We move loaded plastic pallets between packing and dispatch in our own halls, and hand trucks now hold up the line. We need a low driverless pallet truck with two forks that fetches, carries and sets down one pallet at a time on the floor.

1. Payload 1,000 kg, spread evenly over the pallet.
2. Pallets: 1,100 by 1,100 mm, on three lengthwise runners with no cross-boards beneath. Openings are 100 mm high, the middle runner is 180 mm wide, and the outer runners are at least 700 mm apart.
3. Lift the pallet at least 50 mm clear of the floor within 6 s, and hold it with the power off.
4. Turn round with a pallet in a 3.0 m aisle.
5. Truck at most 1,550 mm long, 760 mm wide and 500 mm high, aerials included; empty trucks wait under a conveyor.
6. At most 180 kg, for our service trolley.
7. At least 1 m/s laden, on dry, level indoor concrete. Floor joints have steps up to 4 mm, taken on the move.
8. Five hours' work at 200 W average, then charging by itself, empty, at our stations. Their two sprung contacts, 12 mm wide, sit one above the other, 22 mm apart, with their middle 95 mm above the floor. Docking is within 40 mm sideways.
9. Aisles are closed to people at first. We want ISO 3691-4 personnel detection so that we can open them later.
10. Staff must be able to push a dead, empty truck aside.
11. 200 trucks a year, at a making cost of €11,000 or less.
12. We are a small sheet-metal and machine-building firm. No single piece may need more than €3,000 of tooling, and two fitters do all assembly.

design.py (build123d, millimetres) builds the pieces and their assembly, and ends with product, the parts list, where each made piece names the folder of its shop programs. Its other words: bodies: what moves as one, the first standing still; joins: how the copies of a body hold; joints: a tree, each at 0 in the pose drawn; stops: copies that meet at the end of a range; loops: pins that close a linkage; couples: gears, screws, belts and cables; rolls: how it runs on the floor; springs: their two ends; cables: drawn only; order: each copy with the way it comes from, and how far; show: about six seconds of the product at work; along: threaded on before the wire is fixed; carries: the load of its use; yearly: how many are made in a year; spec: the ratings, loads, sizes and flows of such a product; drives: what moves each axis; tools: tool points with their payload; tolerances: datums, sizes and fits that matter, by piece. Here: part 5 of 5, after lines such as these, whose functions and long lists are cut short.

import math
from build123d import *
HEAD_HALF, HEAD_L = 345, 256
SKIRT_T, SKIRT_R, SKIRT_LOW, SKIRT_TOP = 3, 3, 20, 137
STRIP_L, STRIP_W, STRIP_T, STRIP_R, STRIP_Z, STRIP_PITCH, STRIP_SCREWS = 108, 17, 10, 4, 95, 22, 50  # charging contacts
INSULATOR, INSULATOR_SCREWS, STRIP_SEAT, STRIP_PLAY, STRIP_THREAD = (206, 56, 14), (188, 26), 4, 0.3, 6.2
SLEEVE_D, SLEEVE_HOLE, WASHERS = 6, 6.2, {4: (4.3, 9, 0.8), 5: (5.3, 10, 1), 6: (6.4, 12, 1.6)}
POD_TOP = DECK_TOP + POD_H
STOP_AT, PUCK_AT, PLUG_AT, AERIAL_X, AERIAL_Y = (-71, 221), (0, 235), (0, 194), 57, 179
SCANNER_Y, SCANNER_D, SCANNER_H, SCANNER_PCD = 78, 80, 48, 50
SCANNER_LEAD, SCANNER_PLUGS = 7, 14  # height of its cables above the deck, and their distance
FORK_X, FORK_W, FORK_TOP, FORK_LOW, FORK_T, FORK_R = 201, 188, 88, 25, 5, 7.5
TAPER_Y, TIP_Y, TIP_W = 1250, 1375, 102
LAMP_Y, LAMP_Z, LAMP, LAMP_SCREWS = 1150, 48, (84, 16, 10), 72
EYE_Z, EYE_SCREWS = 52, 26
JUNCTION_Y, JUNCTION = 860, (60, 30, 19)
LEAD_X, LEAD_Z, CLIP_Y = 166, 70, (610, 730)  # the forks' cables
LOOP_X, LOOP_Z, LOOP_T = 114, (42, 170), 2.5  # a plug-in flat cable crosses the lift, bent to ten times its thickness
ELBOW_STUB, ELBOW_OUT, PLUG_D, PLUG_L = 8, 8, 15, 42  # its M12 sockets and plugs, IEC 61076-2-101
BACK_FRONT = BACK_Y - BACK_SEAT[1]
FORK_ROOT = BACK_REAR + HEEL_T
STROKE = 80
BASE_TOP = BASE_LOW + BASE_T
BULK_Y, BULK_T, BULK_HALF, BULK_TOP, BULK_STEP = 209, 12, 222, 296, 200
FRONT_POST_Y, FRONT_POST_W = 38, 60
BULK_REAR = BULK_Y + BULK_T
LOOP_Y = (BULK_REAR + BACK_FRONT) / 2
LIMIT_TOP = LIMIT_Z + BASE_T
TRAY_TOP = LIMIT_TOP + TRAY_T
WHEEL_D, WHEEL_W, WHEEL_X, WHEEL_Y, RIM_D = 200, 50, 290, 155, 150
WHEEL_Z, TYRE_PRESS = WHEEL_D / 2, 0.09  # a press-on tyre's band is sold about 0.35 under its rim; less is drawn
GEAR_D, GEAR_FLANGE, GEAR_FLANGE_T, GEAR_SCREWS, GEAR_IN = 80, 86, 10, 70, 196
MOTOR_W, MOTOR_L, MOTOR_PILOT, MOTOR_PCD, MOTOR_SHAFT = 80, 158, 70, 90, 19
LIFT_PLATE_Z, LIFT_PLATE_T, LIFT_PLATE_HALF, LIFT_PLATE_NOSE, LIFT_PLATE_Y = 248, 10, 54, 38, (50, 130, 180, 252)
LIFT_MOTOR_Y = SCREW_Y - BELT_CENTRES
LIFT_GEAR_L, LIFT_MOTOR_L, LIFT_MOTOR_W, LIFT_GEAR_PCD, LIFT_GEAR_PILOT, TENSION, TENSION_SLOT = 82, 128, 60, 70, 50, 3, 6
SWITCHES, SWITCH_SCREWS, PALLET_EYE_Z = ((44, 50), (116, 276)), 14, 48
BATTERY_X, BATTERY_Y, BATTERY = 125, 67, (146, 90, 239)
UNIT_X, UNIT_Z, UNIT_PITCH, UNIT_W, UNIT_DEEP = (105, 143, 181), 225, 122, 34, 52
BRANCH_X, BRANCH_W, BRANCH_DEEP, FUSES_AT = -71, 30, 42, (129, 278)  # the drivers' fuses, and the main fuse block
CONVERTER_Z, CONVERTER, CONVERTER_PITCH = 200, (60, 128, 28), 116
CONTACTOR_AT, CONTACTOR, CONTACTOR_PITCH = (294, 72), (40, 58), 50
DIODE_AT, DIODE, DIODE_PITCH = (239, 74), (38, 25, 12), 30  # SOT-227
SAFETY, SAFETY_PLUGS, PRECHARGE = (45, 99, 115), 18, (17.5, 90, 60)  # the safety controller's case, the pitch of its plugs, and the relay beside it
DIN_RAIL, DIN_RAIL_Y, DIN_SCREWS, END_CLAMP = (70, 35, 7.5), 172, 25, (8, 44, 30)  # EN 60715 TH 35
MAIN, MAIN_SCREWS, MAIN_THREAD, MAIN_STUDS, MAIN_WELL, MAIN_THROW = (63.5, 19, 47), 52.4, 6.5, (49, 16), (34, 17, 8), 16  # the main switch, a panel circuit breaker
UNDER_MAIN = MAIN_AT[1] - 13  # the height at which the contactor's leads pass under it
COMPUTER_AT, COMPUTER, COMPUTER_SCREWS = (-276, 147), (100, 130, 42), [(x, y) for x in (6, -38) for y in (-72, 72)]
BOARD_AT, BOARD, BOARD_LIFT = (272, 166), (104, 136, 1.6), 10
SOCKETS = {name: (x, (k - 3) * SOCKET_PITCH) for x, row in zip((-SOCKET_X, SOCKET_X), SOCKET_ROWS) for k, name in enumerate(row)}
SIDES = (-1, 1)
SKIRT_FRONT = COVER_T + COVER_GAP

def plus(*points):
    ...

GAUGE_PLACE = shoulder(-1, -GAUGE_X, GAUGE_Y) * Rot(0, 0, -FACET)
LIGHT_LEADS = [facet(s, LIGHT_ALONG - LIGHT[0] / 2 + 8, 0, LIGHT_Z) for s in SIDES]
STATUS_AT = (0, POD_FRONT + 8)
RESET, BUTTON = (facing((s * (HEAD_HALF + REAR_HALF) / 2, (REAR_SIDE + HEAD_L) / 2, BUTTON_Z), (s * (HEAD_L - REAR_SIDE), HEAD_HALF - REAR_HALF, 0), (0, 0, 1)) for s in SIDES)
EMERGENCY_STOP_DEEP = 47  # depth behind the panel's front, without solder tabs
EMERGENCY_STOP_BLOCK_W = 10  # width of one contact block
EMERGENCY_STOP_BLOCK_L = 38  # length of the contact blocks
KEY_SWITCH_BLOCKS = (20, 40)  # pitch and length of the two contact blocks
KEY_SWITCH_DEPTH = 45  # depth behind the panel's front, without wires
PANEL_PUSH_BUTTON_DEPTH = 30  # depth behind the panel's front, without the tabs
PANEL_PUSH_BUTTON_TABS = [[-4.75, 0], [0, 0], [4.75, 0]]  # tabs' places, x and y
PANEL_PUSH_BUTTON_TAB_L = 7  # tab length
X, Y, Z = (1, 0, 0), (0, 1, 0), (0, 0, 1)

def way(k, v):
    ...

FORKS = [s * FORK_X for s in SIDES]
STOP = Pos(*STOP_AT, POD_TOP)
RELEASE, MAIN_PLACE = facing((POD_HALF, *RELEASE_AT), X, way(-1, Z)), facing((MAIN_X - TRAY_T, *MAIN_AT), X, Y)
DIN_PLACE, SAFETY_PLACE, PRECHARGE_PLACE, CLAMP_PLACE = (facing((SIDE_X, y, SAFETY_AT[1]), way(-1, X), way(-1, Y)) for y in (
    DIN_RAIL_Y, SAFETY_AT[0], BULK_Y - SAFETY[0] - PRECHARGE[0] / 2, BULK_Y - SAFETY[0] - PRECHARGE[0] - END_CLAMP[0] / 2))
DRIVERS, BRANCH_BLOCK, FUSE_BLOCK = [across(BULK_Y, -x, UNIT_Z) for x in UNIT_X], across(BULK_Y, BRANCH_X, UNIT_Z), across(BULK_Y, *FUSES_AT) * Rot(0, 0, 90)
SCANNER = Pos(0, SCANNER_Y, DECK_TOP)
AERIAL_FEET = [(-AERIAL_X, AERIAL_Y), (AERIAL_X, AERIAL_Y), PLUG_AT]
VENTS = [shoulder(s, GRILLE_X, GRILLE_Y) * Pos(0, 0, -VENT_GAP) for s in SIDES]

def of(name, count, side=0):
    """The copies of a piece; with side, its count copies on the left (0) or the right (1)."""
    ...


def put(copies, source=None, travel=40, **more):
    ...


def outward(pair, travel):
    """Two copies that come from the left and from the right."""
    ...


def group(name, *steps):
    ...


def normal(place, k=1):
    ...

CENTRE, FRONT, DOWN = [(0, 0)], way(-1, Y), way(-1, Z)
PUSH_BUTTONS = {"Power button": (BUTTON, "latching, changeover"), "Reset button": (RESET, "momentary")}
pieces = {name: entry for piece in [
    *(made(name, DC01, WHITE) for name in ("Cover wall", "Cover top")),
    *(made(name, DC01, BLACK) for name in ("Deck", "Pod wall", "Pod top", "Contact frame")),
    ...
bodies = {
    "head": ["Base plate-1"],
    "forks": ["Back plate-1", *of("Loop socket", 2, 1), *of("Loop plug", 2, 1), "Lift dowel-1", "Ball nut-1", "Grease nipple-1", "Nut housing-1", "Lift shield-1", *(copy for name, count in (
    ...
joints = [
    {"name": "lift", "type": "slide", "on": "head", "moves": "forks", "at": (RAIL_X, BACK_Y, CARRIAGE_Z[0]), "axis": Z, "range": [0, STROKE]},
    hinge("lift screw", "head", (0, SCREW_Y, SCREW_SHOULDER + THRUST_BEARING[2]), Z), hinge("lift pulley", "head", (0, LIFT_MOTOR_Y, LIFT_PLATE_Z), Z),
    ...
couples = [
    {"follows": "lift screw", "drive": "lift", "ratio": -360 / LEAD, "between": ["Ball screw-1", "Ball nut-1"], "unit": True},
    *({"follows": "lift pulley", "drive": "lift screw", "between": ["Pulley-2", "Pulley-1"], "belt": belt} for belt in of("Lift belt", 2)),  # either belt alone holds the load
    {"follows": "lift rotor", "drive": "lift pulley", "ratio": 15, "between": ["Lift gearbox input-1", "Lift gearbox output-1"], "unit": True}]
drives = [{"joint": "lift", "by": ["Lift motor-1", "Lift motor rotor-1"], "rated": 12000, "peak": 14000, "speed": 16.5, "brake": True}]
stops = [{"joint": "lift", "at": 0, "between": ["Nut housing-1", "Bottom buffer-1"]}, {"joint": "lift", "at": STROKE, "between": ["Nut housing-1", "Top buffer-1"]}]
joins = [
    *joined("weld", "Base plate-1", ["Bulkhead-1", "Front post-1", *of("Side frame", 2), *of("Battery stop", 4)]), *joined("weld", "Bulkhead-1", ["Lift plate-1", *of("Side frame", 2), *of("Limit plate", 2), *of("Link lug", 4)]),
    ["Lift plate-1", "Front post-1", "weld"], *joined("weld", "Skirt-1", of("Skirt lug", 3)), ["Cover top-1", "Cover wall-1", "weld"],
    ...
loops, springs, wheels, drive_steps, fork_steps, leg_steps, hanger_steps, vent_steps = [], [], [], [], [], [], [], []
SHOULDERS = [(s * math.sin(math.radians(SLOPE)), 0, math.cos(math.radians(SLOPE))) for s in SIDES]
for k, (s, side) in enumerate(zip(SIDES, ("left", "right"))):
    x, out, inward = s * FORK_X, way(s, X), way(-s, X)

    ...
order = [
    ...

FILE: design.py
    put(["Main contactor-1", "Charge diode-1"], Z), put(of("Contactor screw", 2) + of("Diode screw", 2), Z),
    put(["Main switch body-1", "Main switch rocker-1"], path=[(-15, 0, 0), (0, 0, 40)]), put(of("Main switch screw", 2), X, 15),
    group("skirt", put("Skirt-1"), put(of("Skirt lug", 3), Y), put(of("Cover nut", 2), Y), put("Contact insulator-1", Y), put("Contact frame-1", FRONT), put(of("Insulator screw", 4), FRONT), put(of("Contact strip", 2), FRONT),
          *(put(of(f"Contact {name}", 4), Y) for name in ("sleeve", "washer", "screw")), put(of("Corner light", 2), FRONT), put(of("Cover sleeve", 2), FRONT), put(of("Cover screw", 2), FRONT)),
    put("@skirt", FRONT, 240), put(of("Lug screw", 3), Z), *outward([of("Wing screw", 2, k) for k in (0, 1)], 15),
    put("Converter-1", Z, 170), put(of("Converter screw", 2), FRONT, 15),
    group("scanner", put("Scanner bracket-1"), put([f"Laser scanner {n}-1" for n in ("base", "window", "cap", "lamp")], Z), put(of("Scanner screw", 3), DOWN)),
    put("@scanner", Z), put(of("Bracket screw", 2), FRONT), put(of("Bracket dowel", 2), FRONT),
    *(group(f"strap {n}", put(f"Battery strap-{n}"), put(f"Battery pad-{n}", DOWN)) for n in (1, 2)),
    put(of("Battery", 2), Z, 280), put("@strap 1", Z, 280), put("@strap 2", Z, 280), put(of("Strap screw", 4), Z),
    group("pod wall", put("Pod wall-1"), put(of("Hood nut", 4), Y, 110)),

    group("deck", put("Deck-1"), put("@pod wall", Z), put("Pod top-1", Z, 60), put(of("Grommet", 2), FRONT), put("Scanner hood-1", FRONT), put(of("Hood screw", 4), FRONT, 15),
          put("Scanner bezel-1", FRONT, 140), put(of("Bezel screw", 4), DOWN),
          put([*of("Antenna", 2), "Antenna plug-1", "Round antenna-1", "Status light-1"], Z), put([*of("Antenna nut", 3), "Round antenna nut-1"], DOWN, 12),
          put(["Brake release head-1", "Brake release lock-1"], X), *(put(f"Brake release {name}-1", path=[(-40, 0, 0), (0, 0, -50)]) for name in ("nut", "contacts")),
          put(["Emergency stop body-1", "Emergency stop head-1"], Z), put("Emergency stop nut-1", DOWN, 60), put("Emergency stop contacts-1", DOWN, 60)),
    group("cover", put("Cover wall-1"), put("Cover top-1", Z), *vent_steps, put(of("Gauge stud", 2), SHOULDERS[0]), put("Charge gauge-1", way(-1, SHOULDERS[0]), 15), put(of("Gauge nut", 2), way(-1, SHOULDERS[0]), 15),
          put(of("Deck nut", 6), DOWN), *(step for name, (place, _) in PUSH_BUTTONS.items() for step in (put([f"{name} body-1", f"{name}-1"], normal(place)), put(f"{name} nut-1", normal(place, -1))))),
    put("@cover", Z, 300), put(of("Cover screw", 2, 1), Y, 15), put("@deck", Z, 60), put(of("Deck screw", 6), Z)]


# Cables

def run(start, moves, end):
    """Corners of a way from start: "y130 z x" goes to y = 130, then to the height of end, then across to it."""
    points = list(start) if isinstance(start, list) else [start]
    for move in moves.split():
        k = "xyz".index(move[0])
        points.append(tuple((float(move[1:]) if move[1:] else end[k]) if i == k else c for i, c in enumerate(points[-1])))
    return points[:-1] + [end]


def lead(d, colour, start, moves, end, on="head", moving=0):
    """A cable with bends of 3.5 diameters' radius; its first points, as many as moving, lie on the body on."""
    points, r = [Vector(p) for p in run(start, moves, end)], 3.5 * d
    through = [(0, points[0], points[1] - points[0])]
    for k, (a, b, c) in enumerate(zip(points, points[1:], points[2:]), 1):
        u, v = (b - a).normalized(), (c - b).normalized()
        half = math.radians(u.get_angle(v)) / 2
        bend = [(k, b - u * r * math.tan(half), u), (k, b + (v - u).normalized() * (r / math.cos(half) - r), u + v), (k, b + v * r * math.tan(half), v)]
        through += bend[(bend[0][1] - through[-1][1]).dot(u) < 0.3 and k > 1:]
    through.append((len(points) - 1, points[-1], points[-1] - points[-2]))
    return {"d": d, "finish": f"{colour} rubber", "through": [[on if k < moving else "head", tuple(p), tuple(t.normalized())] for k, p, t in through]}


def at(place, *point):
    return tuple((place * Pos(*point)).position)


def plug(place, row, side, deep=UNIT_DEEP):
    """A terminal on the front of a unit on the bulkhead."""
    return at(place, 7 * side, (row - 1.5) * (UNIT_PITCH - 12) / 4, deep)


def driver(k, row, side):
    return plug(DRIVERS[k], row, side)


def fuses(row, side):
    return plug(FUSE_BLOCK, row, side)


def main_stud(y, z):
    """The fuse block's input and its 50 A output lie in its end."""
    return FUSES_AT[0] + (UNIT_PITCH - 12) / 2, y, z


def branch(row, side):
    return plug(BRANCH_BLOCK, row, side, BRANCH_DEEP)


def safety(row, k):
    return at(SAFETY_PLACE, 12 * k, (row - 2) * SAFETY_PLUGS, DIN_RAIL[2] + SAFETY[2])


def precharge(k):
    return at(PRECHARGE_PLACE, 0, k * SAFETY_PLUGS, DIN_RAIL[2] + PRECHARGE[2])


def main_switch(k):
    return at(MAIN_PLACE, k * MAIN_STUDS[0] / 2, 0, -MAIN[2] - MAIN_STUDS[1])


def stop_contact(block, end=-1):
    return at(STOP, block * EMERGENCY_STOP_BLOCK_W, end * EMERGENCY_STOP_BLOCK_L / 2, 8 - EMERGENCY_STOP_DEEP)


def key_contact(kind, end, beside=0):
    """A terminal of the key switch; it takes two wires side by side."""
    return at(RELEASE, {"NC": -1, "NO": 1}[kind] * KEY_SWITCH_BLOCKS[0] / 2 + 1.2 * beside, end * KEY_SWITCH_BLOCKS[1] / 2, 8 - KEY_SWITCH_DEPTH)


def contactor(k):
    """A main stud on each side, and the coil's lead between and below them."""
    x, y = CONTACTOR_AT
    return (x + 9 * k, y + 6, TRAY_TOP + CONTACTOR[1] - 7) if k else (x, y + CONTACTOR[0] / 2, TRAY_TOP + 35)


def contactor_lead(k):
    """From a main stud, slanting down to pass under the main switch."""
    x, y, z = contactor(k)
    return [(x, y, z), (x, y + 12, z), (x, y + 30, UNDER_MAIN)]


def contactor_top(k):
    """A second, small lug on a main stud."""
    return contactor(k)[0], CONTACTOR_AT[1], TRAY_TOP + CONTACTOR[1]


def diode(k):
    return DIODE_AT[0], DIODE_AT[1] + 6 * k, TRAY_TOP + DIODE[2]


def converter(k):
    return 12 * k - 18, FRONT_POST_Y - CONVERTER[2] + 10, CONVERTER_Z + CONVERTER_PITCH / 2 - 6


def tab(place, kind):
    """From a push button's tab along its axis."""
    x, y = PANEL_PUSH_BUTTON_TABS[("C", "NO", "NC").index(kind)]
    return [at(place, x, y, -PANEL_PUSH_BUTTON_DEPTH - PANEL_PUSH_BUTTON_TAB_L - out) for out in (0, 14)]


def socket(name):
    return *plus(BOARD_AT, SOCKETS[name]), LIMIT_TOP + BOARD_LIFT + BOARD[2]


def port(k, row):
    """A socket on the computer's front, which has 30 of room for the plugs."""
    return COMPUTER_AT[0] + 40 - 16 * k, COMPUTER_AT[1] - COMPUTER[1] / 2, TRAY_TOP + 11 + 18 * row


def pole(side, k):
    return side * BATTERY_X + 15 * k, BATTERY_Y + 25 + 11, BASE_TOP + BATTERY[2] + 8


def battery_data(side):
    return side * BATTERY_X - 45, BATTERY_Y + 25 + 6, BASE_TOP + BATTERY[2] + 3


def motor_plug(side, k):
    return side * (GEAR_IN - MOTOR_L + 12 + 22 * k), WHEEL_Y, WHEEL_Z + MOTOR_W / 2 + 12


def lift_plug(k):
    return 0, LIFT_MOTOR_Y + LIFT_MOTOR_W / 2 + 12, LIFT_PLATE_Z - LIFT_GEAR_L - LIFT_MOTOR_L + 12 + 22 * k


def contact(k):
    """From the lug under a contact screw's head to the gap beside the front post."""
    return [(x, SKIRT_FRONT + SKIRT_T + INSULATOR[2] + WASHERS[4][2] + 2.5, STRIP_Z + k * STRIP_PITCH / 2) for x in (STRIP_SCREWS / 2 + 3.5, FRONT_POST_W / 2 + 14)]


def light_lead(k):
    return [at(LIGHT_LEADS[k], 0, inward, 0) for inward in (0, 16)]


def fork_lead(s):
    """From the junction box along the fork to its socket in the back plate."""
    x, front = s * LEAD_X, JUNCTION_Y - JUNCTION[1] / 2
    return lead(5, "black", [(x + 20 * s, front, LEAD_Z), (x + 20 * s, front - 30, LEAD_Z), (x, front - 90, LEAD_Z)], "y", (x, BACK_FRONT + ELBOW_STUB, LEAD_Z), "forks", 9)


def fork_loop(s):
    """The standing loop that rolls with the lift, from plug to plug."""
    plug_top, r = ELBOW_OUT + PLUG_L, (LEAD_X - LOOP_X) / 2
    points = [("forks", LEAD_X, LEAD_Z + plug_top, Z), ("forks", LEAD_X, LOOP_Z[1], Z), ("forks", LOOP_X + r, LOOP_Z[1] + r, way(-s, X)), ("forks", LOOP_X, LOOP_Z[1], DOWN), ("head", LOOP_X, LOOP_Z[0] + plug_top, DOWN)]
    return {"d": LOOP_T, "finish": "black rubber", "through": [[body, (s * x, LOOP_Y, z), heading] for body, x, z, heading in points]}


def loop_socket(s, k):
    """One of the two leads of a loop's fixed socket."""
    return s * LOOP_X + 2 * k, BULK_REAR - ELBOW_STUB, LOOP_Z[0]


# Supply rails
#   51.2 V (58.4 V on charge), 25 Ah from the two batteries in series, through the 63 A main switch, which a finger reaches from outside, into the fuse block:
#     50 A fuse, main contactor and 10 mm2 to the drive fuse block; from there 4 mm2 out and back to each servo driver (20 A, 60 A peak), fused at 25, 25 and 15 A.
#       The precharge relay bridges the contactor only for the second before it closes, so the drivers are dead after the stop button and with the truck off.
#     20 A fuse and charge diode from the upper contact strip, so that the strips are dead off the charger and a flat or switched-off truck charges; the lower strip goes to the negative bar
#     5 A fuse to the converter
#     3 A fuse to the power button's common: its NO enables the converter, and its NC feeds the brake release
#   24 V, 3 A from the converter (2.4 A used), for the computer and the control board; the board passes it to the safety controller, sensors, lights, fan and the drivers' logic
# Drives: driver 1 runs the lift motor, 2 the right and 3 the left drive motor, each by a power cable (three phases and the brake) and an encoder cable.
#   One bus cable (CAN, 24 V, the quick-stop line, two lines for safe torque off) runs from the board through the three drivers to the computer.
# Brake release: the power button's NC, the stop button's third NC and the key switch's NO lie in series, and that one NO feeds both wheel drivers. So both brakes open, and only with the
#   truck off, the stop button out and the key held against its spring. The key's NC goes to the safety controller, which doesn't start while it is open.
# Stop (SS1): on the scanner's protective field, a tip sensor, the board's watchdog, overspeed or the stop button, the safety controller drops the quick-stop line, and the motors brake at
#   1.5 m/s2 (87 N m a wheel, laden). It watches the ramp on both encoders; at rest, after 1 s, or at once if the ramp fails, it takes the torque off and the brakes close. So they only hold,
#   and each is tried against its motor at every start. After the stop button or a fault the contactor drops too, and only the reset button starts the truck again.
#   Laden, with 0.125 s of delay, it stops in 0.68 m from 1.26 m/s (0.73 on the brakes alone), in 0.07 m from 0.3 m/s, its limit forks first, and in 0.02 m from 0.1 m/s.
# Fields: the safety controller switches them by the wheels' speed and direction, so a stopped truck can back away. Head first the scanner's reaches 1.2 m at full speed. Forks first the tip
#   sensors' fans reach 0.6 m, and meet 0.35 m out. When the computer asks to dock, only under 0.1 m/s and for 1.8 m at most, the scanner's field leaves out the charger, or the tips' fields
#   shrink to 50 mm; with the forks down, the pallet sensor ends that. Nothing under the scanner's plane is seen head first.
# Floor: laden it takes steps of 2 from rest, and of 5 at 0.3 m/s or more.
# Board inputs: both lift end switches, the pallet sensor, the safety controller's state. It passes the pallet sensor and the bottom switch on to the safety controller.
# Board outputs: fork lights, corner lights, status light, gauge, fan, the watchdog's pulses.
# Computer: Ethernet to the laser scanner and to the safety controller, both batteries' CAN (cell voltages, temperature, charge), speaker, four antenna leads.
# The leads are tied in looms, clear of belt and screw; those of deck and cover have a plug and 200 mm of slack. Ties, plugs, lugs and slack aren't drawn
cables = [
    lead(8, "orange", motor_plug(1, 1), "z195 x-46 y60 z251 y117 z x y", driver(1, 0, 1), "right suspension", 1),  # right drive motor
    lead(8, "orange", motor_plug(-1, 1), "z208 x46 y60 z128 y120 z244 x z y", driver(2, 0, 1), "left suspension", 1),  # left drive motor
    lead(6, "orange", lift_plug(1), "y164 z140 y118 x z y", driver(0, 0, 1)),  # lift motor
    lead(4, "green", motor_plug(1, 0), "z190 y124 x-42 z222 x z y", driver(1, 0, -1), "right suspension", 1),  # right encoder
    lead(4, "green", motor_plug(-1, 0), "z200 y124 x-144 z154 x z y", driver(2, 0, -1), "left suspension", 1),  # left encoder
    lead(4, "green", lift_plug(0), "y170 z152 y126 x z y", driver(0, 0, -1)),  # lift encoder
    lead(6, "red", pole(-1, 1), "y130 x-46 y26 x48 y130 x y", pole(1, -1)),  # link between the batteries
    lead(6, "red", pole(1, 1), "y x", main_switch(-1)),  # battery plus, through the main switch
    lead(6, "red", main_switch(1), "x", main_stud(*main_switch(1)[1:])),
    lead(6, "black", pole(-1, -1), "y130 z224 x z y", fuses(2, -1)),  # battery minus
    lead(6, "red", contactor_lead(1), "y x", main_stud(BULK_Y - 14, UNDER_MAIN)),  # fused plus
    lead(6, "red", contactor_lead(-1), "y136 x118 z x y", branch(0, 1)),  # switched plus and minus to the drive fuse block
    lead(6, "black", fuses(3, -1), "y130 x132 z x y", branch(0, -1)),
    lead(3, "red", contactor_top(-1), "z294 y100 x264 z253 y122 x108 y z x", precharge(1)),  # precharge
    lead(3, "red", contactor_top(1), "z294 y140 x102 y116 z y x", precharge(0)),
    lead(4, "red", branch(1, 1), "y136 z270 x z y", driver(0, 2, 1)),  # a pair to each driver
    lead(4, "black", branch(1, -1), "y136 x y", driver(0, 1, -1)),
    lead(4, "red", branch(2, 1), "y136 x y", driver(1, 2, 1)),
    lead(4, "black", branch(2, -1), "y136 z178 x-122 z x y", driver(1, 1, -1)),
    lead(4, "red", branch(3, 1), "y136 z298 y168 x-112 y122 x z y", driver(2, 2, 1)),
    lead(4, "black", branch(3, -1), "y116 x z y", driver(2, 1, -1)),
    lead(4, "red", contact(1), "y56 z154 y12 x206 z251 y x z", diode(-1)),  # charging
    lead(4, "red", run(diode(1), "z251 y100 x", (223, 116, 251)), "x130 z x y", fuses(0, 1)),  # slants past the board's supply plug
    lead(4, "black", contact(-1), "y113 x12 y152 z144 y124 x z y", fuses(3, 1)),
    lead(4, "grey", fuses(2, 1), "y108 x50 y x z", converter(3)),  # control supply
    lead(4, "grey", converter(2), "z289 x204 z260 y56 x y z", socket("supply")),  # 24 V, in a JST VHR-2N plug, which fits no other socket
    lead(4, "grey", converter(0), "z282 x-204 z x y", port(0, 0)),
    lead(2, "blue", tab(BUTTON, "C"), "y188 x186 y148 x z y", fuses(1, 1)),  # power button
    lead(2, "grey", tab(BUTTON, "NO"), "y186 z292 y144 x38 y x z", converter(1)),
    lead(2, "blue", tab(BUTTON, "NC"), "y190 x246 z297 x64 z330 x z y", stop_contact(1)),  # brake release
    lead(2, "blue", stop_contact(1, 1), "y248 z334 x z y", key_contact("NO", 1)),
    lead(2, "blue", key_contact("NO", -1, 1), "y178 x46 z260 y146 z222 x z y", driver(1, 2, -1)),
    lead(2, "blue", key_contact("NO", -1, -1), "y190 x-54 z260 y148 x z y", driver(2, 2, -1)),
    lead(3, "yellow", key_contact("NC", -1), "y176 z300 x90 y x68 z x", safety(4, -1)),  # the key's monitor, two cores
    lead(3, "yellow", stop_contact(-1), "y190 z338 x26 y168 z308 y x60 z x", safety(3, -1)),  # stop button, two cores for each channel
    lead(3, "yellow", stop_contact(0), "y x-38 z346 x68 z x", safety(3, 0)),
    lead(4, "yellow", at(SCANNER, SCANNER_PLUGS / 2, SCANNER_D / 2 + 23, SCANNER_LEAD), "y184 x50 z262 y142 z y x", safety(3, 1)),  # the scanner's supply, safety outputs and field selection
    lead(3, "yellow", tab(RESET, "NO"), "x-202 z225 y149 x58 z182 y z x", safety(2, 1)),  # reset, two cores
    lead(3, "yellow", safety(1, 1), "x68 y146 x134 z x y", contactor(0)),  # contactor coil
    lead(3, "yellow", safety(0, 1), "x66 y122 z212 y z x", precharge(-1)),  # precharge relay's coil
    lead(4, "green", safety(4, 1), "x-58 y124 z278 y50 x z y", port(5, 0)),  # the computer's docking requests
    lead(4, "yellow", safety(2, 0), "x60 z276 y138 x y z", socket("safety")),  # 24 V, quick stop, safe torque off and state
    lead(3, "yellow", safety(2, -1), "x60 y153 z258 x270 y x z", socket("watchdog")),  # watchdog, pallet sensor and bottom switch: three cores in the only four-way plug, JST XHP-4
    lead(3, "green", driver(1, 1, 1), "y144 z190 x-40 z166 x38 y z x", safety(1, 0)),  # the wheels' speeds
    lead(3, "green", driver(2, 1, 1), "y130 x-146 z170 x61 y z x", safety(1, -1)),
    lead(4, "purple", socket("bus"), "z256 x148 z156 x-146 z x y", driver(0, 3, 1)),  # bus
    lead(4, "purple", driver(0, 3, -1), "y136 z298 x z y", driver(1, 3, -1)),
    lead(4, "purple", driver(1, 3, 1), "y136 x y", driver(2, 3, 1)),
    lead(4, "purple", driver(2, 3, -1), "y116 x-216 y46 x z y", port(1, 0)),
    lead(3, "purple", battery_data(-1), "y132 x-292 y50 x z y", port(2, 0)),  # the batteries' state
    lead(3, "purple", battery_data(1), "y132 x44 y16 x-230 y40 x z y", port(3, 0)),
    lead(4, "green", at(SCANNER, -SCANNER_PLUGS / 2, SCANNER_D / 2 + 23, SCANNER_LEAD), "y184 x-52 z282 y144 x-266 y54 x z y", port(0, 1)),  # the scanner's data
    *(cable(s) for s in SIDES for cable in (fork_lead, fork_loop)),  # forks
    lead(3, "black", loop_socket(1, 1), "y178 x56 y200 z216 y157 z258 x262 y x z", socket("right fork")),  # their supply and lights
    lead(3, "black", loop_socket(-1, -1), "y139 x32 z160 x162 z253 x210 y x z", socket("left fork")),
    lead(3, "yellow", loop_socket(1, -1), "y x68 z x", safety(0, -1)),  # each tip sensor's two outputs and field selection
    lead(3, "yellow", loop_socket(-1, 1), "y164 x34 z x60 y x", safety(0, 0)),
    lead(2.5, "black", (*AERIAL_FEET[0], POD_TOP - 10), "z284 x-222 z y50 x y", port(1, 1)),  # antennas
    lead(2.5, "black", (*AERIAL_FEET[1], POD_TOP - 10), "z320 x-46 z286 y140 x y54 z y", port(2, 1)),
    lead(2.5, "black", (*PLUG_AT, POD_TOP - 10), "z320 x-76 z284 x y54 z y", port(3, 1)),
    lead(2.5, "black", (*PUCK_AT, POD_TOP - 12), "z308 x-50 z272 y150 x y60 z y", port(5, 1)),
    lead(2.5, "#c8a040", (*PLUG_AT, POD_TOP + 14), "z384 y z", (*PUCK_AT, POD_TOP + 22)),  # in the open, from the plug to the round antenna
    lead(3, "black", at(VENTS[0], 0, 0, -22), "z262 y61 x z y", port(4, 0)),  # speaker
    lead(3, "black", at(VENTS[1], 0, 0, -15), "z257 y x z", socket("fan")),  # fan
    lead(2.5, "black", (*STATUS_AT, POD_TOP), "z316 y202 x52 z297 x250 z252 y x z", socket("status light")),  # lights
    lead(2.5, "black", at(GAUGE_PLACE, 0, 0, -8), "z278 y142 x-46 z226 x158 z256 x y z", socket("gauge")),
    lead(2.5, "black", light_lead(0), "z160 x-213 y130 x198 z252 x y z", socket("left light")),
    lead(2.5, "black", light_lead(1), "z251 y100 x328 y x z", socket("right light")),
    lead(3, "black", (SWITCHES[0][0] - 9, BULK_REAR + 9, SWITCHES[0][1]), "x22 z74 y204 x76 z258 y161 x214 y x z", socket("bottom switch")),  # sensors
    lead(3, "black", (SWITCHES[1][0] + 9, BULK_REAR + 9, SWITCHES[1][1]), "x y z", socket("top switch")),
    lead(3, "black", (-EYE_SCREWS / 2 - 4, BULK_REAR + 8, PALLET_EYE_Z), "x-30 z76 y174 z234 y x134 z257 x z", socket("pallet sensor")),
]
for x in FORKS:
    wall, side = FORK_W / 2 - FORK_T - LAMP[2] / 2, JUNCTION[0] / 2
    cables += [lead(3, "black", (x + s * side, JUNCTION_Y - 8, LEAD_Z + 2), "x y900 z y", (x + s * wall, LAMP_Y - LAMP[0] / 2, LAMP_Z), "forks", 9) for s in SIDES]
    cables += [lead(3, "black", [(x + 20, JUNCTION_Y + JUNCTION[1] / 2, LEAD_Z), (x + 20, 915, LEAD_Z), (x + wall - 2, 915, LEAD_Z), (x + wall - 2, TAPER_Y, LEAD_Z), (x + 42, TIP_Y - FORK_T - 8, LEAD_Z - 12)],
                    "x", (x + EYE_SCREWS / 2 + 4, TIP_Y - FORK_T - 8, EYE_Z + 6), "forks", 9)]

product = {
    "name": "Warehouse pallet AGV, autonomous mobile robot", "yearly": 200,
    "pieces": pieces, "bodies": bodies, "joins": joins, "joints": joints, "loops": loops, "couples": couples, "stops": stops, "springs": springs, "drives": drives, "cables": cables, "order": order,
    "rolls": {"along": FRONT, "wheels": wheels},
    "tools": [{"on": copy, "at": (x, (FORK_ROOT + TIP_Y) / 2, FORK_TOP), "payload_kg": 500} for copy, x in zip(of("Fork", 2), FORKS)],
    "tolerances": {"together": [["Front post", "Scanner bracket"]]},
    "carries": [{"on": of("Fork", 2), "newtons": 9810}],
    "spec": {"size": [2 * HEAD_HALF, TIP_Y, 436], "volts": 51.2, "watts": 200, "run_hours": 5, "use": "vehicle, indoor",
             "grams": 150000},
    "show": [{"move": {"left castor": 180, "right castor": 180}, "seconds": 0.5}, {"move": {"roll": -500}, "seconds": 1.3}, {"move": {"lift": STROKE}, "seconds": 1.4},
             {"move": {"left castor": 0, "right castor": 0}, "seconds": 0.5}, {"move": {"roll": 0}, "seconds": 1.3}, {"move": {"lift": 0}, "seconds": 1.2}]}
